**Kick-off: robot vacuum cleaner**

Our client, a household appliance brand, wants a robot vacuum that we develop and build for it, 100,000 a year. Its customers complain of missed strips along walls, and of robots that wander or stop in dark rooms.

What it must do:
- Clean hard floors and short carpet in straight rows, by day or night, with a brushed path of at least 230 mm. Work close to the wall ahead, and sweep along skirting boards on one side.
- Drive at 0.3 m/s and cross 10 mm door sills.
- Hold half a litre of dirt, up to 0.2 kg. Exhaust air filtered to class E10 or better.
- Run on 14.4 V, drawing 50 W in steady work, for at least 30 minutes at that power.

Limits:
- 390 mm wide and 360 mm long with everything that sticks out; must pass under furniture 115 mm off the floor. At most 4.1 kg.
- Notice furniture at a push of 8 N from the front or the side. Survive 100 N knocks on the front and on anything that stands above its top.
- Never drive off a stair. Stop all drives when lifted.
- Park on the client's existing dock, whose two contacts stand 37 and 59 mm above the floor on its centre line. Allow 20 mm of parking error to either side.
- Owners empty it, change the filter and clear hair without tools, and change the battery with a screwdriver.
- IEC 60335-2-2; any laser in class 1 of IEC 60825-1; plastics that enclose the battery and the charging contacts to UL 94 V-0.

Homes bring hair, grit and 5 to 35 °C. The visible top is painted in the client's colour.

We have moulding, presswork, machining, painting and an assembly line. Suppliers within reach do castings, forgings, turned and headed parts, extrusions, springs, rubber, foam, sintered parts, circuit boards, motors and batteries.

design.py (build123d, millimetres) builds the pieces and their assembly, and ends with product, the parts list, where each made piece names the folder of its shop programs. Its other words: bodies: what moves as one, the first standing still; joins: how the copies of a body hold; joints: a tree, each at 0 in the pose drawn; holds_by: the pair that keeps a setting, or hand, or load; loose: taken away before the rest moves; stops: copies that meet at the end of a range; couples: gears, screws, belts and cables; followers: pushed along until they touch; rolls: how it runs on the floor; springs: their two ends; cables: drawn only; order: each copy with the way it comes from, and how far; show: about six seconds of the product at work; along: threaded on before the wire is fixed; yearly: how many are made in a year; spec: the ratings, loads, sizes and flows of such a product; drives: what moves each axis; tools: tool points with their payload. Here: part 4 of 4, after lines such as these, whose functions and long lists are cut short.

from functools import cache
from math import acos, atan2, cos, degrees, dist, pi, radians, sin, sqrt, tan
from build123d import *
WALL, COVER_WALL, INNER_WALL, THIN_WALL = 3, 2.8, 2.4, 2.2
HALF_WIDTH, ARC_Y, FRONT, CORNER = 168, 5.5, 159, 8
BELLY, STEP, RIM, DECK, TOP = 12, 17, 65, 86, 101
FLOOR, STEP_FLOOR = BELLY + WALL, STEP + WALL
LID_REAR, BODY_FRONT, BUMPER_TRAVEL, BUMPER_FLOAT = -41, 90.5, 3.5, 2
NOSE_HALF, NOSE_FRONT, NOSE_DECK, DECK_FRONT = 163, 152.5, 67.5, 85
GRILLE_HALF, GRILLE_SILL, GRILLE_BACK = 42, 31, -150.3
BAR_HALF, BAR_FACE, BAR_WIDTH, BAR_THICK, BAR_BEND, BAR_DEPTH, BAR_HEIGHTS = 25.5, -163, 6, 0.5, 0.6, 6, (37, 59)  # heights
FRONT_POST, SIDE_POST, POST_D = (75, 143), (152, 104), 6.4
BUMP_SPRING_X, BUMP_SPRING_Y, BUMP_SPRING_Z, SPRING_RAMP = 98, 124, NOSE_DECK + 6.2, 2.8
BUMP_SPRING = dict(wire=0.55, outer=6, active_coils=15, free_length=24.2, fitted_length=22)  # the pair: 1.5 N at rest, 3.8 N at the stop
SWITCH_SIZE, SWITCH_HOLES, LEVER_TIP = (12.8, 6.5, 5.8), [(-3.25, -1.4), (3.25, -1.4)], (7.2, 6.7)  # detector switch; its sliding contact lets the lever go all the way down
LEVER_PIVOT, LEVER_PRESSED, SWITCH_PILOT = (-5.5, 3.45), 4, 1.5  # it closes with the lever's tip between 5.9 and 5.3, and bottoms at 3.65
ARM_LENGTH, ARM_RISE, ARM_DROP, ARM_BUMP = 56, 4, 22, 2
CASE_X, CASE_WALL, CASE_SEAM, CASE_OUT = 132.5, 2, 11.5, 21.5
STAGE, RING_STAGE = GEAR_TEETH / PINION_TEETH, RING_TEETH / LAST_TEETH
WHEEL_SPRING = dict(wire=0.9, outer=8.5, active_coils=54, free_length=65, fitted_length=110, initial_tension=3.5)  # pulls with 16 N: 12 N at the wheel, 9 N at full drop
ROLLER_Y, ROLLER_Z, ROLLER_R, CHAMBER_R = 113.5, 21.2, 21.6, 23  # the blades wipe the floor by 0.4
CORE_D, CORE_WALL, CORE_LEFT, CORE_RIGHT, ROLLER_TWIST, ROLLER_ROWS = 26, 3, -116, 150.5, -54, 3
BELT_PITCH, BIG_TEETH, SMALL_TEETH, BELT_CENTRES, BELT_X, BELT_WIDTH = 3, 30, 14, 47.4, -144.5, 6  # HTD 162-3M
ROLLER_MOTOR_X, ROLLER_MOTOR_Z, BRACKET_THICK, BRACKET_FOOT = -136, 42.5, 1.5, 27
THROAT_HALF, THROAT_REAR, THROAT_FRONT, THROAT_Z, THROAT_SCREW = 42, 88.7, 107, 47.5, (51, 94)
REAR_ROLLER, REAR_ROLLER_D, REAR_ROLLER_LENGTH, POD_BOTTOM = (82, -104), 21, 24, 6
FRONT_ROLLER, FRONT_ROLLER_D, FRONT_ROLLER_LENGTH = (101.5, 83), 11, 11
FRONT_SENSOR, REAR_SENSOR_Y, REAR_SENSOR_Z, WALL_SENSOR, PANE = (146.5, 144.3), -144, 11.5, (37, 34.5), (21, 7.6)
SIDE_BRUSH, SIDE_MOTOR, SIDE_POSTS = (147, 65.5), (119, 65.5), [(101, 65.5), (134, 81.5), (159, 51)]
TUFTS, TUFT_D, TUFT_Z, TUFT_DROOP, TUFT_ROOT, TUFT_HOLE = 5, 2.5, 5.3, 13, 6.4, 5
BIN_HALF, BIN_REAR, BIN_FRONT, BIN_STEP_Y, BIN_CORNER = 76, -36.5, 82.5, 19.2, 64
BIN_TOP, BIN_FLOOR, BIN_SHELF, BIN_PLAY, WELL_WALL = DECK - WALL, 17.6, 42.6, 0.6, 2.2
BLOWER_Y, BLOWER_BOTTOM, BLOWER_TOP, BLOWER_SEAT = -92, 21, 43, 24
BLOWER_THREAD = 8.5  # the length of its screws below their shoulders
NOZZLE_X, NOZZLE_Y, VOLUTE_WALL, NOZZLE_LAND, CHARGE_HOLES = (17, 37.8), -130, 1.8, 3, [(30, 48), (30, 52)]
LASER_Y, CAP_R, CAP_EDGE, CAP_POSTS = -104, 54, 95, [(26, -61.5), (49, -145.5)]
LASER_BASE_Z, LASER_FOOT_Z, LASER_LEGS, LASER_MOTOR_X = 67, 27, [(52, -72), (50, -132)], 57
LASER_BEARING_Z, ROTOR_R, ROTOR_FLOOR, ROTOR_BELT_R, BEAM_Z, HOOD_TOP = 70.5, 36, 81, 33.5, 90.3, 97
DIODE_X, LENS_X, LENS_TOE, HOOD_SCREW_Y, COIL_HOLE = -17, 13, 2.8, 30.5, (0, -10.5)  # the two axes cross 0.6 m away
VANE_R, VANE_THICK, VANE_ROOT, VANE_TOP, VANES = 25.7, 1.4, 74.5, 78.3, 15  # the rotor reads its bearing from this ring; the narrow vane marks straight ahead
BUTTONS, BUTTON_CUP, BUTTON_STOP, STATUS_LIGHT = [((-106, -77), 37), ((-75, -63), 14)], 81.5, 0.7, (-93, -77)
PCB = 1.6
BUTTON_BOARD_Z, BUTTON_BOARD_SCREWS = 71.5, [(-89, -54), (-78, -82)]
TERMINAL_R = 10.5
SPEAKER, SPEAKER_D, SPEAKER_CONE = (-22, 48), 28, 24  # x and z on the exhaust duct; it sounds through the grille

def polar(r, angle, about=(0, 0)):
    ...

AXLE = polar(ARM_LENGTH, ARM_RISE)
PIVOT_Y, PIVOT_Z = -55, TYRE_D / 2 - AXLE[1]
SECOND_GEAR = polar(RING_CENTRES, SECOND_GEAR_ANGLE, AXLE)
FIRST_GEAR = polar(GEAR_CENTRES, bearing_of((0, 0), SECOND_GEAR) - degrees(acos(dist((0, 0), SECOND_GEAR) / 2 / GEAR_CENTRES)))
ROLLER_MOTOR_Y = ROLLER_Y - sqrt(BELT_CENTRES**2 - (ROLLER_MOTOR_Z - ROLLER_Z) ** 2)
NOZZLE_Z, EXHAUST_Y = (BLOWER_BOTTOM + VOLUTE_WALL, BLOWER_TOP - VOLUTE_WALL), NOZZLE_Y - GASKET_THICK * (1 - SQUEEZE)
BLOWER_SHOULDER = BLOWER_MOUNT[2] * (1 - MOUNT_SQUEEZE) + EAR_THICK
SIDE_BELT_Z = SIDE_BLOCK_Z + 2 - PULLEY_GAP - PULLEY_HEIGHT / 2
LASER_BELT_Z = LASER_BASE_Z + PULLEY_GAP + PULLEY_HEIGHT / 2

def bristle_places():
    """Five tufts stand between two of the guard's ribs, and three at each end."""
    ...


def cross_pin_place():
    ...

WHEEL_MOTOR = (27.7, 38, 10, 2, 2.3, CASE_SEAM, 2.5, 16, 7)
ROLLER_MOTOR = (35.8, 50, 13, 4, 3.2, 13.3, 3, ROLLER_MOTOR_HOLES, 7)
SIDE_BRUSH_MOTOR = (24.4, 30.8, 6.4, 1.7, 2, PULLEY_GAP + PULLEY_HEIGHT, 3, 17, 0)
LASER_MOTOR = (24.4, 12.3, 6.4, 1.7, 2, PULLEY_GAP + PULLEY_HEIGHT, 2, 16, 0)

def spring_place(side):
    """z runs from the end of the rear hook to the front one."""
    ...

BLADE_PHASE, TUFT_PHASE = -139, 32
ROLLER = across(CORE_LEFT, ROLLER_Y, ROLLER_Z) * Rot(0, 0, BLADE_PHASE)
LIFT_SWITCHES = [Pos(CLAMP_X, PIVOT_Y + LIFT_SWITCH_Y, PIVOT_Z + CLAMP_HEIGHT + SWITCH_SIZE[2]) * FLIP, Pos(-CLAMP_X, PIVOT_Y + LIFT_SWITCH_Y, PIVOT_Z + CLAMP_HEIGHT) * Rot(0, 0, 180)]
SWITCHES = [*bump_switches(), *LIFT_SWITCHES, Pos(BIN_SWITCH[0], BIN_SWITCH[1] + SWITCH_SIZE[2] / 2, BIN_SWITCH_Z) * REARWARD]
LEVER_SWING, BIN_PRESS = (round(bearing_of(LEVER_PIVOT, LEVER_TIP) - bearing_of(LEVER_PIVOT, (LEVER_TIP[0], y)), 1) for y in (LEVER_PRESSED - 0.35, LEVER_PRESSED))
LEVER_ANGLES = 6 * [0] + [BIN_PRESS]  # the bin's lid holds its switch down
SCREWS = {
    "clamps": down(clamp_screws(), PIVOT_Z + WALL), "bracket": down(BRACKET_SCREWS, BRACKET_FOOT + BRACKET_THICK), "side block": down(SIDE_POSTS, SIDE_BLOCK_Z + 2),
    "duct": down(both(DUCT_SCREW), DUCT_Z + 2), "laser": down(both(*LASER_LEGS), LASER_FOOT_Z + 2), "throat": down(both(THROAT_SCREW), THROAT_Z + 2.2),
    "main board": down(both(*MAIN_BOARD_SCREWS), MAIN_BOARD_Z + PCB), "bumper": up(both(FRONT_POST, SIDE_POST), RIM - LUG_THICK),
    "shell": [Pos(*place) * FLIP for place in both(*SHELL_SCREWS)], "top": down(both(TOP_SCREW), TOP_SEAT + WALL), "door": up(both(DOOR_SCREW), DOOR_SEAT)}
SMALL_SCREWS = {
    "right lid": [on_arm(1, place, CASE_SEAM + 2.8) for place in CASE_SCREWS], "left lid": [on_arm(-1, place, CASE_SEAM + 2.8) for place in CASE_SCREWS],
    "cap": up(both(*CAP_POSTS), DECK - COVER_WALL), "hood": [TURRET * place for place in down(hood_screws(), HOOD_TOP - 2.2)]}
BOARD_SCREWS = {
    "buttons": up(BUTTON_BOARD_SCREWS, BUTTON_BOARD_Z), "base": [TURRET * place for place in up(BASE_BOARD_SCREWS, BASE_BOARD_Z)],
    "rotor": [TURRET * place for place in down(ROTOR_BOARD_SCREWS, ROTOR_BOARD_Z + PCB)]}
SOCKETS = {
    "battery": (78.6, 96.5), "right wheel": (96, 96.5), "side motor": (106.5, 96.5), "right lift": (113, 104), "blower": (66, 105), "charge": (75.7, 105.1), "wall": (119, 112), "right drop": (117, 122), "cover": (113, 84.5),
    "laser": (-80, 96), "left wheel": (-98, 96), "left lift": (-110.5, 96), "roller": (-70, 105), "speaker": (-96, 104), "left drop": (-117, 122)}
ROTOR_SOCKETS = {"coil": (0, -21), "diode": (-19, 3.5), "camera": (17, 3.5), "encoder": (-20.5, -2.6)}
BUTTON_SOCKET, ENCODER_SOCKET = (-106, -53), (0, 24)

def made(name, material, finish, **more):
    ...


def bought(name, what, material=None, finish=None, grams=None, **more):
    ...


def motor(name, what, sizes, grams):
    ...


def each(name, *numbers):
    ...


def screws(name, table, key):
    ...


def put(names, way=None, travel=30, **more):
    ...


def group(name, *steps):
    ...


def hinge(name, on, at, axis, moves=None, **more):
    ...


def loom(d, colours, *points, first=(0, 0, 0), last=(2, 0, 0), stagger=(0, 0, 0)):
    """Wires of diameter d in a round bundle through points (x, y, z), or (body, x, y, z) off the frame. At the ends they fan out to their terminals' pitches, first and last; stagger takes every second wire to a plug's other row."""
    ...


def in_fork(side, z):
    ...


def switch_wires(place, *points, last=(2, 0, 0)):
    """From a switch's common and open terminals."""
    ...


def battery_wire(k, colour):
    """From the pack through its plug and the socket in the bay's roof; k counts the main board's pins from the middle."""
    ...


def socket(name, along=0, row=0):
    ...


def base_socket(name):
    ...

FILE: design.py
def on_rotor(x, y, z):
    return "laser", x, y + LASER_Y, z


UP, DOWN, RIGHT, LEFT, AHEAD, BEHIND = [0, 0, 1], [0, 0, -1], [1, 0, 0], [-1, 0, 0], [0, 1, 0], [0, -1, 0]
GREY, BLACK, INDIGO, WHITE, GLOSS = "#3f3d3b plastic", "#1a1a1b plastic", "#46525f paint", "#e9e6dc plastic", "#242326 plastic"
BLOWER_UNIT = "brushless motor with volute and impeller (centrifugal blower), 14.4 V 22 W 12000 rpm"
SWITCH_UNIT = "detector microswitch with sprung lever and sliding contact, 3 mm stroke, on at 1.1 +-0.3, 0.25 N, 30 V 0.1 A"
MODULES = [(1, 1, "right", "Right"), (2, -1, "left", "Left")]  # copy number, side, names


def wheel_module(n, side, name, Name):
    """Bodies, joins, joints, couples and steps of one wheel module."""
    case, lid, clamp, out, inward = f"{Name} gear case-1", f"{Name} gear lid-1", f"{Name} pivot clamp-1", [side, 0, 0], [-side, 0, 0]
    one = lambda piece: f"{piece}-{n}"
    at = lambda place: (side * CASE_X, PIVOT_Y + place[0], PIVOT_Z + place[1])
    motor_screws, lid_screws, swing = each("Wheel motor screw", 2 * n - 1, 2 * n), screws("Small screw", SMALL_SCREWS, f"{name} lid"), f"{name} arm"
    return {
        "bodies": {swing: [case, lid, *map(one, ("Wheel motor", "First gear pin", "Second gear pin", "Wheel axle", "Encoder board")), *motor_screws, *lid_screws],
                   f"{name} wheel": [one("Wheel"), one("Tyre")], f"{name} second gear": [one("Second gear")], f"{name} first gear": [one("First gear")],
                   f"{name} motor": [one("Wheel motor rotor"), one("Motor pinion"), one("Wheel magnet disc")]},
        "joins": [[one("First gear pin"), lid, "press"], [one("Second gear pin"), lid, "press"], [one("Wheel axle"), case, "press"], [one("Tyre"), one("Wheel"), "snap"],
                  [one("Motor pinion"), one("Wheel motor rotor"), "press"], [one("Wheel magnet disc"), one("Wheel motor rotor"), "press"], [one("Encoder board"), one("Wheel motor"), "solder"]],
        "joints": [hinge(swing, "frame", at((0, 0)), RIGHT, range=[-ARM_DROP, ARM_BUMP], lifted=True), hinge(f"{name} wheel", swing, at(AXLE), RIGHT), hinge(f"{name} second gear", swing, at(SECOND_GEAR), RIGHT),
                   hinge(f"{name} first gear", swing, at(FIRST_GEAR), RIGHT), hinge(f"{name} motor", swing, at((0, 0)), RIGHT)],
        "stops": [{"joint": swing, "at": end, "between": [case, clamp]} for end in (-ARM_DROP, ARM_BUMP)],
        "couples": [{"follows": f"{name} second gear", "drive": f"{name} wheel", "ratio": RING_STAGE, "between": [one("Second gear"), one("Wheel")]},
                    {"follows": f"{name} first gear", "drive": f"{name} second gear", "ratio": -STAGE, "between": [one("First gear"), one("Second gear")]},
                    {"follows": f"{name} motor", "drive": f"{name} first gear", "ratio": -STAGE, "between": [one("Motor pinion"), one("First gear")]}],
        "springs": [{"copy": one("Wheel spring"), "from": [swing, list(spring_place(side).position)], "to": ["frame", list((spring_place(side) * Pos(0, 0, WHEEL_SPRING["fitted_length"])).position)]}],
        # 7 mN m rated and 25 at the current limit, through 52.8 : 1 at 70 %
        "drives": [{"joint": f"{name} wheel", "by": [one("Wheel motor"), one("Wheel motor rotor")], "rated": 0.25, "peak": 0.9, "speed": 465}],
        "order": [group(f"{name} lid", put(lid), put([one("First gear pin"), one("Second gear pin")], inward)),
                  group(f"{name} tyred wheel", put(one("Wheel")), put(one("Tyre"), inward, 20)),
                  group(f"{name} module", put(case), put([one("Wheel motor"), one("Wheel motor rotor")], inward, 55), put(motor_screws, out, 20), put(one("Motor pinion"), out, 15), put(one("Second gear"), out, 25),
                        put(one("First gear"), out, 15), put(f"@{name} lid", out), put(lid_screws, out, 20), put(f"@{name} tyred wheel", inward, 55), put(one("Wheel axle"), inward, 40),
                        put(one("Encoder board"), inward, 12), put(one("Wheel magnet disc"), inward, 10)),
                  put(f"@{name} module", UP, 80), put(clamp, UP, 50), put([f"Microswitch-{4 + n}", f"Switch lever-{4 + n}"], UP, 25), put(f"Switch screw-{4 + n}", UP, 25)]}


RIGHT_MODULE, LEFT_MODULE = (wheel_module(*module) for module in MODULES)
WHEELS = {key: RIGHT_MODULE[key] | LEFT_MODULE[key] if key == "bodies" else RIGHT_MODULE[key] + LEFT_MODULE[key] for key in RIGHT_MODULE}
ROWS, FOUR = range(1, ROLLER_ROWS + 1), range(1, 5)
BRISTLES = {f"Roller tuft-{n}": list(Plane(ROLLER * place).z_dir) for n, place in enumerate(bristle_places(), 1)}
SMALL_ROLLERS = [(f"{name} {end} roller", f"{end.capitalize()} roller-{n}", (side * x, y, d / 2)) for end, (x, y), d in (("rear", REAR_ROLLER, REAR_ROLLER_D), ("front", FRONT_ROLLER, FRONT_ROLLER_D)) for n, side, name, _ in MODULES]
LEVERS = [(f"switch lever {n}", f"Switch lever-{n}", place, pusher) for n, (place, pusher) in enumerate(zip(SWITCHES, 4 * ["Bumper top-1"] + ["Right gear case-1", "Left gear case-1", "Bin lid-1"]), 1)]
KEY_JOINTS = [(1, "power button", "Power button-1"), (2, "info button", "Info button-1")]

product = {
    "name": "Neato D8 robot vacuum",
    "yearly": 100000,
    "pieces": {name: words for piece in (
        made("Chassis", "PC-ABS V0", GREY), made("Top cover", "PC-ABS V0", INDIGO, inside=BLACK), made("Turret cap", "PC-ABS", INDIGO), made("Bin lid", "PC-ABS", INDIGO), made("Bumper", "PC-ABS", GREY), made("Bumper top", "PC-ABS", INDIGO),
        made("Battery door", "PC-ABS V0", GREY), made("Grille", "PC-ABS V0", GREY), made("Charging bar", "brass C260", "nickel", set=True), made("Sensor window", "PC", "clear"),
        made("Power button", "PC", "#39414b plastic"), made("Info button", "PC", "#39414b plastic"),  # smoked: the status light shines through
        made("Bumper spring", "stainless steel 304", "stainless steel"), made("Wheel spring", "spring steel", "blackened steel"),
        made("Rear roller", "acetal (POM)", GLOSS), made("Front roller", "acetal (POM)", GLOSS), made("Roller holder", "acetal (POM)", GLOSS),
        *(made(f"{Name} {piece}", material, GLOSS) for *_, Name in MODULES for piece, material in (("gear case", "PA6-GF30"), ("gear lid", "PA6-GF30"), ("pivot clamp", "acetal (POM)"))),
        made("Motor pinion", "PA6", WHITE), made("First gear", "acetal (POM)", WHITE), made("Second gear", "PA6", WHITE), made("Wheel", "acetal (POM)", BLACK), made("Tyre", "TPU", "#aeb5b9 plastic"),
        made("Wheel axle", "cold-heading steel C10C", "zinc steel"),
        made("Roller core", "ABS", BLACK), made("Roller blade", "rubber NBR", "#7d8670 rubber", flexible=True), made("Drive end", "PA6", "#f0561a plastic"), made("Idle end", "PA6", BLACK), made("Bearing cap", "acetal (POM)", BLACK),
        made("Motor bracket", "galvanised steel DX51D", "zinc steel"), made("Motor pulley", "acetal (POM)", WHITE),
        made("Brush guard", "PC-ABS", GLOSS), made("Guard strip", "stainless steel 304", "chrome"), made("Floor wiper", "rubber EPDM", "black rubber"),
        made("Brush hub", "PA6", GLOSS), made("Side shaft", "cold-heading steel C10C", "zinc steel"), made("Side pulley", "acetal (POM)", WHITE), made("Belt pulley", "acetal (POM)", WHITE), made("Side block", "acetal (POM)", BLACK),
        made("Throat", "ABS", BLACK), made("Bin", "PC", "clear"), made("Filter frame", "ABS", "#5b5f66 plastic"), made("Filter gasket", "foam", "#303030 foam"), made("Port seal", "foam", "#303030 foam"), made("Blower duct", "ABS", BLACK),
        made("Blower seal", "foam", "#303030 foam"), made("Blower mount", "rubber NBR", "black rubber"), made("Exhaust duct", "PC-ABS V0", BLACK), made("Nozzle seal", "foam", "#303030 foam"),
        made("Laser base", "PC-ABS", BLACK), made("Laser rotor", "PC-ABS", BLACK), made("Laser hood", "PC-ABS", BLACK),
        *(made(f"{name} board", "FR4", "#1c6b3a plastic") for name in ("Main", "Button", "Laser base", "Laser rotor", "Encoder")),
        motor("Wheel motor", "brushed DC motor RS-385, 14.4 V 4 W 4100 rpm, with tail shaft", WHEEL_MOTOR, 76), motor("Roller motor", "brushed DC motor RS-545, 14.4 V 14 W 3000 rpm, with tail shaft", ROLLER_MOTOR, 170),
        motor("Side motor", "brushed DC motor RF-370, 14.4 V 1.2 W 2300 rpm", SIDE_BRUSH_MOTOR, 50), motor("Laser motor", "brushed DC motor RF-300, 5 V 0.3 W 2900 rpm", LASER_MOTOR, 22),
        bought("Blower", BLOWER_UNIT, "PBT", BLACK, 160), bought("Impeller", BLOWER_UNIT, "PBT", WHITE, 60),
        bought("Battery", "lithium-ion battery pack 4S1P 18650, 14.4 V 2100 mAh 10 A, with protection board and thermistor", "PVC", "#2a5db0 plastic", 220),
        bought("Battery socket", "Micro-Fit 3.0 panel housing, 8 poles, 5 A", "PA6", BLACK, 1.2), bought("Battery plug", "Micro-Fit 3.0 latching cable housing, 8 poles, 5 A", "PA6", BLACK, 1),
        bought("Microswitch", SWITCH_UNIT, "PBT", BLACK, 0.6), bought("Switch lever", SWITCH_UNIT, "stainless steel 304", "stainless steel", 0.1),
        bought("Key switch", "tactile switch 12 x 12 with return dome and square stem, 24 V 50 mA", "PBT", BLACK, 0.8), bought("Key stem", "tactile switch 12 x 12 with return dome and square stem, 24 V 50 mA", "PBT", WHITE, 0.2),
        bought("Range sensor", "infrared distance sensor 10 to 150 mm, 5 V 12 mA", "ABS", BLACK, 3), bought("Speaker", "loudspeaker 28 mm, 8 ohm 1 W", "steel", BLACK, 7),
        bought("Wheel magnet disc", "8-pole plastic-bonded magnet disc 16 x 2.6, for a 2.3 shaft", "ferrite", BLACK, 2), bought("Roller magnet disc", "8-pole plastic-bonded magnet disc 16 x 2.6, for a 3.2 shaft", "ferrite", BLACK, 2),
        bought("Laser diode", "laser diode module 6 x 16, 785 nm, 3 V 2 mW", "brass", "brass", 2), bought("Line camera", "line sensor module with lens, 3.3 V 30 mA", "ABS", BLACK, 4),
        bought("Photo interrupter", "slotted photo interrupter, 3 mm gap, 1.2 V 10 mA", "PC", BLACK, 0.3),
        bought("Primary coil", "self-bonded air coil 20 x 6, 24 uH", "copper", "copper", 3), bought("Secondary coil", "self-bonded air coil 16 x 6, 24 uH", "copper", "copper", 2),
        bought("Roller belt", "toothed belt HTD 162-3M-6", "rubber", "black rubber", 2), bought("Side belt", "round belt 1.5 mm x 105", "rubber", "black rubber", 0.25), bought("Laser belt", "round belt 1.5 mm x 230", "rubber", "black rubber", 0.5),  # drawn stretched, by 9 and 8 %
        bought("Roller tuft", "nylon bristle tuft 11 long for a 3.5 hole, set with a wire staple", "nylon", BLACK, 0.1, flexible=True), bought("Tuft", "nylon bristle tuft 2.5 x 28", "nylon", BLACK, 0.15, flexible=True),
        bought("Filter medium", "pleated E11 filter medium, 4 mm pitch", "paper", "#f2f2ee paper", 8), bought("Brush magnet", "MAGNET 5x4"),
        bought("Roller bearing inner", "BEARING 685"), bought("Roller bearing outer", "BEARING 685"), bought("Laser bearing inner", "BEARING 6805"), bought("Laser bearing outer", "BEARING 6805"),
        bought("Rear roller pin", "ISO2338 3x32"), bought("Front roller pin", "ISO2338 2x18"), bought("First gear pin", "ISO2338 3x16"),
        bought("Second gear pin", "half-length grooved pin ISO 8745, 3 x 28", "steel", "steel", 1.5),  # its three ridges bite into the lid, and are drawn flat
        bought("Roller stub", "ISO2338 5x14"), bought("Cross pin", "slotted spring pin ISO 8752, 3 x 24", "spring steel", "blackened steel", 0.8),
        bought("Blower screw", "shouldered thread-forming pan head screw 2.9 x 8.5, shoulder 4.5 x 4.2", "steel", "zinc steel",
               threads=[{"male": True, "d": 2.9, "pitch": -1.06, "from": [0, 0, -BLOWER_SHOULDER], "to": [0, 0, -BLOWER_SHOULDER - BLOWER_THREAD]}]),
        bought("Screw", "TAPPING 2.9x9.5"), bought("Small screw", "TAPPING 2.2x9.5"), bought("Holder screw", "TAPPING 2.2x9.5", finish="blackened steel"), bought("Board screw", "TAPPING 2.2x6.5"),
        bought("Switch screw", "TAPPING 1.9x10"),
        # The motors' screws have a nylon locking patch
        bought("Wheel motor screw", "ISO7045 M2.5x5"), bought("Roller motor screw", "ISO7045 M3x5"), bought("Side motor screw", "ISO7045 M3x5"), bought("Laser motor screw", "ISO7045 M2x4"),
    ) for name, words in piece.items()},
    "bodies": {
        "frame": ["Chassis-1"], **WHEELS["bodies"], **{name: [copy] for name, copy, at in SMALL_ROLLERS},
        "roller": ["Roller core-1", *each("Roller blade", *ROWS), *BRISTLES, "Cross pin-1", "Drive end-1", "Idle end-1", "Roller stub-1", "Roller stub-2", *each("Roller bearing inner", 1, 2)],
        "roller motor": ["Roller motor rotor-1", "Motor pulley-1", "Roller magnet disc-1"],
        "side brush": ["Brush hub-1", *each("Tuft", *range(1, TUFTS + 1)), "Brush magnet-1", "Side shaft-1", "Side pulley-1"], "side motor": ["Side motor rotor-1", "Belt pulley-1"],
        "laser": ["Laser rotor-1", "Laser hood-1", "Laser bearing outer-1", "Secondary coil-1", "Laser diode-1", "Line camera-1", "Photo interrupter-1", "Laser rotor board-1", *screws("Small screw", SMALL_SCREWS, "hood"), *screws("Board screw", BOARD_SCREWS, "rotor")],
        "laser motor": ["Laser motor rotor-1", "Belt pulley-2"], "blower": ["Impeller-1"],
        "bumper": ["Bumper-1", "Bumper top-1", *screws("Screw", SCREWS, "bumper")], "bin": ["Bin-1", "Bin lid-1", "Filter frame-1", "Filter medium-1", "Filter gasket-1"],
        **{name: [copy] for name, copy, place, pusher in LEVERS},
        **{name: [copy, f"Key stem-{n}"] for n, name, copy in KEY_JOINTS}},
    "joins": [
        *WHEELS["joins"],
        *([f"Sensor window-{n}", "Chassis-1", "glue"] for n in FOUR), *([f"Range sensor-{n}", f"Sensor window-{n}", "glue"] for n in FOUR),
        *(join for n in (1, 2) for join in ([f"Rear roller pin-{n}", "Chassis-1", "snap"], [f"Front roller pin-{n}", f"Roller holder-{n}", "snap"], [f"Roller bearing outer-{n}", f"Bearing cap-{n}", "press"], [f"Key switch-{n}", "Button board-1", "solder"])),
        *([f"Charging bar-{n}", "Grille-1", "stake"] for n in (1, 2)),  # their tabs are folded over
        *([copy, f"Key stem-{n}", "snap"] for n, name, copy in KEY_JOINTS), ["Battery socket-1", "Chassis-1", "snap"], ["Battery plug-1", "Battery socket-1", "snap"],
        *([f"Roller blade-{n}", "Roller core-1", "snap"] for n in ROWS), *([tuft, "Roller core-1", "press"] for tuft in BRISTLES), ["Cross pin-1", "Roller core-1", "press"], ["Drive end-1", "Roller core-1", "glue"], ["Idle end-1", "Roller core-1", "glue"],
        ["Roller stub-1", "Drive end-1", "press"], ["Roller stub-2", "Idle end-1", "press"], ["Roller bearing inner-1", "Roller stub-1", "press"], ["Roller bearing inner-2", "Roller stub-2", "press"],
        ["Motor pulley-1", "Roller motor rotor-1", "press"], ["Roller magnet disc-1", "Roller motor rotor-1", "press"], ["Encoder board-3", "Roller motor-1", "solder"],
        ["Brush guard-1", "Chassis-1", "snap"], ["Guard strip-1", "Brush guard-1", "glue"], ["Floor wiper-1", "Brush guard-1", "glue"],
        *([f"Tuft-{n}", "Brush hub-1", "glue"] for n in range(1, TUFTS + 1)), ["Brush magnet-1", "Brush hub-1", "glue"], ["Brush magnet-1", "Side shaft-1", "magnet"], ["Side pulley-1", "Side shaft-1", "press"],
        ["Belt pulley-1", "Side motor rotor-1", "press"], ["Belt pulley-2", "Laser motor rotor-1", "press"],
        ["Bin lid-1", "Bin-1", "weld"],  # ultrasonic; its energy director is drawn as melted down
        ["Filter frame-1", "Bin-1", "snap"], ["Filter gasket-1", "Filter frame-1", "glue"], ["Filter medium-1", "Filter frame-1", "glue"], ["Port seal-1", "Throat-1", "glue"], ["Port seal-2", "Blower duct-1", "glue"], ["Blower seal-1", "Blower duct-1", "glue"],
        ["Exhaust duct-1", "Grille-1", "glue"], ["Nozzle seal-1", "Exhaust duct-1", "glue"], ["Microswitch-7", "Top cover-1", "glue"], ["Photo interrupter-1", "Laser rotor-1", "glue"],
        ["Laser bearing inner-1", "Laser base-1", "glue"], ["Laser bearing outer-1", "Laser rotor-1", "glue"], ["Primary coil-1", "Laser base-1", "glue"], ["Secondary coil-1", "Laser rotor-1", "glue"],
        ["Laser diode-1", "Laser rotor-1", "glue"], ["Line camera-1", "Laser rotor-1", "glue"], ["Speaker-1", "Exhaust duct-1", "glue"]],
    "joints": [
        *WHEELS["joints"], *(hinge(name, "frame", at, RIGHT) for name, copy, at in SMALL_ROLLERS),
        hinge("roller", "frame", (0, ROLLER_Y, ROLLER_Z), LEFT), hinge("roller motor", "frame", (BELT_X, ROLLER_MOTOR_Y, ROLLER_MOTOR_Z), LEFT),
        hinge("side brush", "frame", (*SIDE_BRUSH, SIDE_BELT_Z), UP), hinge("side motor", "frame", (*SIDE_MOTOR, SIDE_BELT_Z), UP),
        hinge("laser", "frame", (0, LASER_Y, LASER_BELT_Z), UP), hinge("laser motor", "frame", (LASER_MOTOR_X, LASER_Y, LASER_BELT_Z), UP), hinge("blower", "frame", (0, BLOWER_Y, BLOWER_BOTTOM), DOWN),
        {"name": "bumper", "type": "slide", "on": "frame", "moves": "bumper", "at": [0, FRONT_POST[1], RIM], "axis": BEHIND, "range": [0, BUMPER_TRAVEL]},  # its slots also let it cock, and float 2 to either side
        *(hinge(name, "frame", (place * Pos(*LEVER_PIVOT, SWITCH_SIZE[2] / 2)).position, [round(c) for c in Plane(place).z_dir], range=[round(angle - LEVER_SWING, 1), angle])
          for (name, copy, place, pusher), angle in zip(LEVERS, LEVER_ANGLES)),
        {"name": "bin", "type": "slide", "on": "frame", "moves": "bin", "at": [0, 0, BIN_TOP], "axis": UP, "range": [0, 80], "loose": True},
        *({"name": name, "type": "slide", "on": "frame", "moves": name, "at": [*BUTTONS[n - 1][0], DECK], "axis": DOWN, "range": [0, 0.3], "holds_by": [f"Key stem-{n}", f"Key switch-{n}"]} for n, name, copy in KEY_JOINTS)],
    "stops": [*WHEELS["stops"], *({"joint": "bumper", "at": end, "between": ["Bumper top-1", "Top cover-1"]} for end in (0, BUMPER_TRAVEL)),
              *({"joint": name, "at": end, "between": [f"Key stem-{n}", f"Key switch-{n}"]} for n, name, copy in KEY_JOINTS for end in (0, 0.3))],
    "couples": [
        *WHEELS["couples"],
        {"follows": "roller motor", "drive": "roller", "between": ["Motor pulley-1", "Drive end-1"], "belt": "Roller belt-1"},
        {"follows": "side motor", "drive": "side brush", "between": ["Belt pulley-1", "Side pulley-1"], "belt": "Side belt-1"},
        {"follows": "laser motor", "drive": "laser", "between": ["Belt pulley-2", "Laser rotor-1"], "belt": "Laser belt-1"}],
    "springs": [*WHEELS["springs"], *({"copy": f"Bumper spring-{n}", "from": ["frame", [side * BUMP_SPRING_X, BUMP_SPRING_Y, BUMP_SPRING_Z]],
                                       "to": ["bumper", [side * BUMP_SPRING_X, BUMP_SPRING_Y + BUMP_SPRING["fitted_length"], BUMP_SPRING_Z]]} for n, side, *_ in MODULES)],
    "followers": [{"joint": name, "between": [copy, pusher], "toward": 1} for name, copy, place, pusher in LEVERS],
    "drives": [
        *WHEELS["drives"],
        # 45 mN m rated and 85 at the driver's limit of 2 A, through 30 : 14
        {"joint": "roller", "by": ["Roller motor-1", "Roller motor rotor-1"], "rated": 0.06, "peak": 0.17, "speed": 8400},
        {"joint": "side brush", "by": ["Side motor-1", "Side motor rotor-1"], "rated": 0.008, "peak": 0.02, "speed": 3700},
        {"joint": "laser", "by": ["Laser motor-1", "Laser motor rotor-1"], "rated": 0.004, "peak": 0.012, "speed": 1800},
        {"joint": "blower", "by": ["Blower-1", "Impeller-1"], "rated": 0.012, "peak": 0.025, "speed": 72000}],
    "tools": [{"on": "Top cover-1", "at": [0, BIN_STEP_Y, BIN_SHELF], "payload_kg": 0.2}],  # the dirt in a full bin, which stands in the cover's well
    "rolls": {"along": AHEAD, "wheels": [*([f"{name} wheel", f"Tyre-{n}"] for n, side, name, _ in MODULES), *([name, copy] for name, copy, at in SMALL_ROLLERS)]},

    # Supply rails
    #   Pack  14.4 V: three pairs of wires (9 A) and the thermistor's, through the 8 A fuse on the main board. Charged at 1 A from the two bars through a 2 A fuse, a bridge and the charger, which starts without the processor.
    #   VBAT  14.4 V, 3.5 A in steady work and 6.7 A with every drive at its peak: behind the main switch, which the power button or the dock turns on and the processor holds. Off, the pack gives under 0.05 mA.
    #   5 V   2 A: step-down converter on the main board; laser motor, coil driver, range sensors, amplifier.
    #   3.3 V 0.8 A: regulator on the main board; controller, navigation processor with its radio, flash, Hall sensors, switches.
    #   Rotor 3.3 V 0.1 A: across the air gap between the two coils, rectified and regulated on the rotor board. The coil's plug there (ZH) and the laser diode's (SH) fit only their own sockets.
    # Loads and inputs, with their drivers and the sockets of their cables
    #   Wheel motors, limited to 1.2 A: one DRV8871 bridge each; their Hall sensors share the cable ("right wheel", "left wheel").
    #   Roller motor, limited to 2 A: DRV8871 and a resettable fuse; the Hall sensor in the same cable tells a jam ("roller"). Side motor, 0.3 A: low-side switch ("side motor").
    #   Blower, 1.6 A: VBAT, speed command and tachometer ("blower"). Speaker: PAM8302A ("speaker").
    #   Laser motor, primary coil, optical link and rear drop sensor: laser base board ("laser").
    #   Photo interrupter: rotor board ("encoder"). It gives each range its bearing and the motor its speed, and the laser is dark 33 ms after the last vane has passed.
    #   Front drop sensors and wall sensor: analogue inputs. Lift switches: inputs with pull-ups. Bumper switches, bin switch and buttons: the same, on one plug ("cover").
    #   There is no stop button: the power button, a lift, a drop or a missing bin makes the processor switch off all drivers.
    "cables": [wire for wires in (
        *(battery_wire(k, colour) for k, colour in enumerate(3 * ["black"] + ["white"] + 3 * ["red"], -3)),
        *(loom(1.1, "red orange white grey black", (f"{name} arm", side * 90.5, PIVOT_Y, PIVOT_Z + 27), (f"{name} arm", side * 90.5, PIVOT_Y, PIVOT_Z + 33), (side * 95, -47, 68.3), (side * 99, -34, 69), (side * 97, -17, 66), (side * 87, 5, 60),
               in_fork(side, 58), (side * 87, 36, 60), (side * 94, 60, 64), (side * 95, 80, 62.8), (SOCKETS[f"{name} wheel"][0], 91, 61.5), socket(f"{name} wheel"), first=(0, -2 * side, 0)) for n, side, name, _ in MODULES),
        *(switch_wires(place, (side * 101, -25, 58), (side * 97, -14, 60), (side * 86, 8, 63), in_fork(side, 61.5), (side * 87, 36, 64), (side * 97, 56, 66), (side * 99, 76, 66), (side * 100, 89, 62.5), (side * 108, 100, 62), socket(f"{name} lift"), last=(1.5, 0, 0))
          for (n, side, name, _), place in zip(MODULES, LIFT_SWITCHES)),
        loom(1.3, "red orange white grey black", (-81.8, ROLLER_MOTOR_Y - 27, ROLLER_MOTOR_Z), (-82, 37, 43.5), (-82.5, 33, 50), (-82.5, 42, 55.5), (-81.5, 66, 56), (-80.5, 82, 56), (-73, 94, 61), socket("roller"), first=(0, 0, 2)),
        loom(1.1, "red black", (*SIDE_MOTOR, 68), (117, 65, 75), (106, 65, 74), (101, 71, 64), (100, 83, 58), (102, 92, 61), socket("side motor"), first=(2 * TERMINAL_R, 0, 0)),
        loom(1.3, "red black blue yellow", (27, BLOWER_Y + 33, 32), (33, -52, 33), (56, -47, 38), (75, -44, 44), (82, -30, 46), (83, 0, 47), in_fork(1, 48.2), (86, 31, 46), (93, 37, 44), (98.5, 45, 44), (94, 55, 46), (84, 70, 49), (81, 80, 52), (71, 90, 58), (68, 99, 61), socket("blower"),
             first=(0, 0, 1.5)),
        *(loom(1.4, colour, (BAR_HALF - 2, BAR_FACE + 6.5, z), (24, -152, z - 1.5 * way), (27, -144, high + 2 * way), (x, EXHAUST_Y - 4, high), (x, EXHAUST_Y + 1, high), (37, -125, high), (52, -121, 49 + way), (72, -115, 49 + way), (78, -80, 51 + way),
               (81, -40, 52 + way), (83, 0, 53 + way), in_fork(1, 53 + way), (81, 40, 58 + way), (80.5, 70, 60 + way), (78, 89, 62 + way), (75, 100, 62 + way), socket("charge", 1.25 * way))
          for z, way, colour, (x, high) in zip(BAR_HEIGHTS, (-1, 1), ("black", "red"), CHARGE_HOLES)),
        loom(0.9, "red black orange yellow green blue white", base_socket("main"), (-66, -91, 74), (-62, -87, 73.5), (-61, -80, 67), (-70, -60, 64), (-81.5, -38, 60), (-83, 0, 54), in_fork(-1, 53.5), (-84, 34, 58), (-83, 60, 62), (-83, 83, 61.5), (-81, 91, 61.5),
             socket("laser"), first=(2, 0, 0)),
        # The cover's leads travel with it and end in one plug, which lies in the hatch until the cover is on
        loom(0.8, "red yellow green blue black", (BUTTON_SOCKET[0], BUTTON_SOCKET[1] + 2.5, BUTTON_BOARD_Z + PCB + 1.5), (-105, -46, 75), (-96, -43, 75), (-70, -41, 74), (-45, -40.4, 73), (0, -40.6, 73), (45, -40.4, 73), (70, -41, 73), (79, -38, 73), (81, -28, 72.5),
             (80.2, -6, 72.5), (79.9, 14, 73), (81.5, 40, 72), (87, 58, 72), (104, 71, 74), (117, 76, 76), (119, 83, 68), socket("cover", 5, 1), first=(-1, 0, 0), last=(1, 0, 0), stagger=(-1, -2, 0)),
        switch_wires(SWITCHES[6], (98, 56, 70), (103, 70, 72), (112, 77, 75), (114, 83, 68), socket("cover", 1), last=(0, 2, 0)),
        *(switch_wires(place, *[(u, v + 0.6 * k, NOSE_DECK + 1.5 + 0.5 * k) for u, v in way], (98 + 2 * k, 99, 71), (104 + 2 * k, 91, 73), (106 + 2 * k, 85.5, 68), socket("cover", 2 * k - 7), last=(0, 2, 0))
          for k, (place, way) in enumerate(zip(SWITCHES[0:4:2] + SWITCHES[1:4:2], ([(46, 122), (72, 112)], [(116, 118), (104, 108)], [(-24, 122), (10, 121), (48, 120), (74, 111)], [(-115, 119), (-90, 116), (-60, 120), (0, 121), (50, 120), (77, 110)])))),
        loom(0.9, "red black", (SPEAKER[0] - 9.5, EXHAUST_Y + 3, SPEAKER[1]), (-34, -123, 48), (-46, -108, 48), (-64, -88, 44), (-72, -62, 37), (-77, -46, 35), (-81.5, -35, 40), (-82.5, -10, 48), in_fork(-1, 49), (-87, 32, 53), (-90, 58, 62.5), (-91.5, 83, 62), (-92, 97, 62), socket("speaker"), first=(0, 0, 4)),
        *(loom(0.9, "red white black", (side * FRONT_SENSOR[0], FRONT_SENSOR[1], STEP_FLOOR + 9), (side * 145, 144, 40), (side * 138, 138, 53), (side * 124, 125, 60), socket(f"{name} drop"), first=(1.5, 0, 0)) for n, side, name, _ in MODULES),
        loom(0.9, "red white black", (155.5, *WALL_SENSOR), (150, 39, 38), (149, 48, 46), (147, 75, 53), (138, 98, 57), (126, 110, 61), socket("wall"), first=(0, 0, 1.5), last=(0, 2, 0)),
        loom(0.9, "red white black", (0, REAR_SENSOR_Y, REAR_SENSOR_Z + WALL + 9), (-4, -143, 27.5), (-22, -138, 28), (-36, -129, 30), (-42, -124, 42), (-56, -124, 55), (-62, -125, 66), (-62, -124, 73), (-61, -119, 74), base_socket("drop"), first=(1.5, 0, 0)),
        loom(0.9, "red black", (LASER_MOTOR_X, LASER_Y, 51.6), (54, -107, 46), (42, -113, 48), (34, -121, 54), (20, -127, 58), (-20, -127, 60), (-40, -123.5, 60), (-68, -125, 62), (-73, -125, 72), (-72.5, -120, 74), base_socket("motor"), first=(2 * TERMINAL_R, 0, 0)),
        loom(0.6, "red black", (-9.3, LASER_Y, LASER_BEARING_Z + 0.5), (-7.8, LASER_Y - 1, 69.5), (-7.6, LASER_Y - 2.5, 66.5), (-14, LASER_Y - 7, 65.6), (-30, -112, 65.5), (-39, -112, 65.5), (-45, -111.5, 68.5), (-48.5, -113.5, 73), base_socket("coil"), first=(0, 1.5, 0)),
        loom(0.6, "red black", on_rotor(0, -7.5, 76.5), on_rotor(0, -9.6, 77.8), on_rotor(*COIL_HOLE, 80), on_rotor(0, -13, 82), on_rotor(4, -26, 82.3), on_rotor(5, -28.5, 87), on_rotor(4, -26.5, 92.5), on_rotor(2, -23, 93.5),
             on_rotor(ROTOR_SOCKETS["coil"][0], ROTOR_SOCKETS["coil"][1] + 1.3, 89.9), first=(1.5, 0, 0), last=(1.5, 0, 0)),
        loom(0.6, "red black", on_rotor(DIODE_X, 10, BEAM_Z), on_rotor(DIODE_X - 0.5, 6.5, BEAM_Z + 1), on_rotor(*ROTOR_SOCKETS["diode"], 88.5), first=(-1.5, 0, 0), last=(-1, 0, 0)),
        loom(0.6, "red yellow green white black", on_rotor(LENS_X, 10.6, BEAM_Z + 1.5), on_rotor(LENS_X + 2, 6.5, BEAM_Z + 1.5), on_rotor(*ROTOR_SOCKETS["camera"], 88.5), first=(-1, 0, 0), last=(-1, 0, 0)),
        loom(0.6, "red white black", on_rotor(-VANE_R - 2.4, 0, ROTOR_FLOOR + 1), on_rotor(-29.5, -0.5, 85), on_rotor(-27.5, -1.5, 90), on_rotor(-22.5, -2.4, 91.5), on_rotor(*ROTOR_SOCKETS["encoder"], 88.5), first=(0, 1.5, 0), last=(-1, 0, 0)),
    ) for wire in wires],
    # The three belts are endless: each is hung on its motor's pulley first and then pulled over the other
    "order": [
        put("Chassis-1"), put("Battery socket-1", DOWN, 40), put(each("Sensor window", 1, 2, 3), UP, 70), put("Sensor window-4", path=[[-6, 0, 0], [0, 0, 60]]), put(each("Range sensor", 1, 2, 3), UP, 70), put("Range sensor-4", path=[[-6, 0, 0], [0, 0, 60]]),
        *(step for n in (1, 2) for step in (group(f"rear roller {n}", put(f"Rear roller-{n}"), put(f"Rear roller pin-{n}", RIGHT, 35)), put(f"@rear roller {n}", DOWN))),
        *WHEELS["order"], put(screws("Screw", SCREWS, "clamps"), UP, 55),
        *(put(f"Wheel spring-{n}", UP, 15) for n in (1, 2)),  # hooked on the horn, and drawn out over the post
        group("roller drive", put("Motor bracket-1"), put(["Roller motor-1", "Roller motor rotor-1"], RIGHT), put(each("Roller motor screw", 1, 2), LEFT), put("Motor pulley-1", LEFT), put("Encoder board-3", RIGHT, 12), put("Roller magnet disc-1", RIGHT, 10)),
        put("@roller drive", UP, 60), put(screws("Screw", SCREWS, "bracket"), UP, 55),
        put("Side pulley-1", UP, 55), put("Side shaft-1", DOWN, 35),
        group("side drive", put("Side block-1"), put(["Side motor-1", "Side motor rotor-1"], UP, 15), put(each("Side motor screw", 1, 2), DOWN, 15), put("Belt pulley-1", DOWN, 10)),
        put("@side drive", UP, 55), put("Side belt-1", in_place="wound"), put(screws("Screw", SCREWS, "side block"), UP, 55),
        group("rear panel", put("Grille-1"), put(each("Charging bar", 1, 2), BEHIND, 15), put("Exhaust duct-1", AHEAD, 10), put(["Nozzle seal-1", "Speaker-1"], AHEAD, 10)), put("@rear panel", UP, 60),
        put(each("Blower mount", 1, 2, 3), UP, 55), put(["Blower-1", "Impeller-1"], UP, 65), put(each("Blower screw", 1, 2, 3), UP, 65),
        group("duct", put("Blower duct-1"), put("Blower seal-1", DOWN, 10), put("Port seal-2", AHEAD, 10)), put("@duct", UP, 40), put(screws("Screw", SCREWS, "duct"), UP, 45),
        group("laser head", put("Laser rotor-1"), put("Secondary coil-1", DOWN, 12), put(["Laser bearing inner-1", "Laser bearing outer-1"], DOWN, 12), put(["Laser diode-1", "Line camera-1", "Photo interrupter-1"], UP, 15), put("Laser rotor board-1", UP, 15),
              put(screws("Board screw", BOARD_SCREWS, "rotor"), UP, 20), put("Laser hood-1", UP, 20), put(screws("Small screw", SMALL_SCREWS, "hood"), UP, 15)),
        group("laser unit", put("Laser base-1"), put("Primary coil-1", UP, 12), put(["Laser motor-1", "Laser motor rotor-1"], DOWN, 45), put(each("Laser motor screw", 1, 2), UP, 15), put("Belt pulley-2", UP, 10),
              put("Laser base board-1", DOWN, 45), put(screws("Board screw", BOARD_SCREWS, "base"), DOWN, 45), put("@laser head", UP, 15), put("Laser belt-1", in_place="wound")),
        put("@laser unit", UP, 55), put(screws("Screw", SCREWS, "laser"), UP, 80),
        group("throat", put("Throat-1"), put("Port seal-1", BEHIND, 10)), put("@throat", UP, 35), put(screws("Screw", SCREWS, "throat"), UP, 40),
        put("Main board-1", UP, 30), put(screws("Screw", SCREWS, "main board"), UP, 40),
        group("keys", put("Button board-1"), *(put([f"Key switch-{n}", f"Key stem-{n}"], UP, 10) for n in (1, 2))),
        group("cover", put("Top cover-1"), put("Turret cap-1", UP, 10), put(screws("Small screw", SMALL_SCREWS, "cap"), DOWN, 85), put("@keys", DOWN, 70), put(screws("Board screw", BOARD_SCREWS, "buttons"), DOWN, 70),
              put(["Power button-1", "Info button-1"], UP, 12), *(put([f"Microswitch-{n}", f"Switch lever-{n}"], UP, 25) for n in (*FOUR, 7)), put(each("Switch screw", *FOUR), UP, 25), put(each("Bumper spring", 1, 2), UP, 25),
              put("Bumper top-1", UP, 30), put("Bumper-1", DOWN, 60), put(screws("Screw", SCREWS, "bumper"), DOWN, 65)),
        put("@cover", UP, 90), put(screws("Screw", SCREWS, "shell"), DOWN, 75), put(screws("Screw", SCREWS, "top"), UP, 25),
        put("Battery-1", DOWN, 35), put("Battery plug-1", DOWN, 30), put("Battery door-1", path=[[0, 4.2, 0], [0, 0, -20]]), put(screws("Screw", SCREWS, "door"), DOWN, 25),
        group("roller", put("Roller core-1"), put("Drive end-1", LEFT, 20), put("Idle end-1", RIGHT, 20), put("Roller stub-1", LEFT), put("Roller stub-2", RIGHT),
              put("Cross pin-1", list(Plane(ROLLER * cross_pin_place()).z_dir)), *(put(tuft, way, 6) for tuft, way in BRISTLES.items()),
              *(put(f"Roller blade-{n}", [0, *polar(1, BLADE_PHASE + 360 / ROLLER_ROWS * (n - 1))], 20) for n in ROWS),
              *(step for n, way in ((1, LEFT), (2, RIGHT)) for step in (put([f"Roller bearing inner-{n}", f"Roller bearing outer-{n}"], way, 10), put(f"Bearing cap-{n}", way, 10)))),
        put("@roller", DOWN, 50), put("Roller belt-1", in_place="wound"),
        *(step for n in (1, 2) for step in (group(f"front roller {n}", put(f"Front roller-{n}"), put(f"Front roller pin-{n}", RIGHT, 20)), group(f"holder {n}", put(f"Roller holder-{n}"), put(f"@front roller {n}", UP, 12)))),
        group("guard", put("Brush guard-1"), put("Guard strip-1", DOWN, 10), put("Floor wiper-1", DOWN, 10), put("@holder 1", DOWN, 15), put("@holder 2", DOWN, 15), put(each("Holder screw", *FOUR), DOWN, 20)),
        put("@guard", DOWN, 30),
        group("brush", put("Brush hub-1"), put("Brush magnet-1", UP, 12), *(put(f"Tuft-{k + 1}", [*polar(cos(radians(TUFT_DROOP)), TUFT_PHASE + 360 / TUFTS * k), -sin(radians(TUFT_DROOP))], 10) for k in range(TUFTS))),
        put("@brush", DOWN, 20),
        group("filter", put("Filter frame-1"), put("Filter medium-1", AHEAD, 15), put("Filter gasket-1", AHEAD, 20)), group("bin", put("Bin-1"), put("Bin lid-1", UP, 30), put("@filter", BEHIND, 25)), put("@bin", UP, 90)],
    "show": [
        {"move": {"power button": 0.3}, "seconds": 0.3},
        {"move": {"power button": 0, "laser": 360, "blower": 720, "roller": 360, "side brush": 360}, "seconds": 0.9, "steady": True},
        {"move": {"roll": 450, "laser": 1440, "blower": 3600, "roller": 2160, "side brush": 1800}, "seconds": 2.3, "steady": True},
        {"move": {"roll": 450 + BUMPER_TRAVEL, "bumper": BUMPER_TRAVEL, "laser": 1560, "blower": 3900, "roller": 2340, "side brush": 1950}, "seconds": 0.3, "steady": True},
        {"move": {"roll": 250, "bumper": 0, "laser": 2160, "blower": 5400, "roller": 3240, "side brush": 2700}, "seconds": 1.3, "steady": True},
        {"move": {"right arm": -ARM_DROP, "left arm": -ARM_DROP}, "seconds": 0.6},
        {"move": {"right arm": 0, "left arm": 0}, "seconds": 0.5}],
    "spec": {"size": [2 * HALF_WIDTH + 11, FRONT - BAR_FACE, TOP], "grams": 3660, "volts": 14.4, "watts": 50,  # the side brush reaches past the 336 body
             "loads": [{"on": "Bumper-1", "newtons": 100, "way": BEHIND, "at": [0, FRONT, RIM - 5]}, {"on": "Turret cap-1", "newtons": 100, "way": BEHIND, "at": [0, LASER_Y + CAP_R, CAP_EDGE]}],  # knocks at full speed; past its stop the bumper's wall gives 0.4 and lies on the chassis's nose
             "flows": [{"of": "air", "in": [0, ROLLER_Y - 13, THROAT_Z - 3], "out": [0, -155, (GRILLE_SILL + RIM) / 2]}]},
}
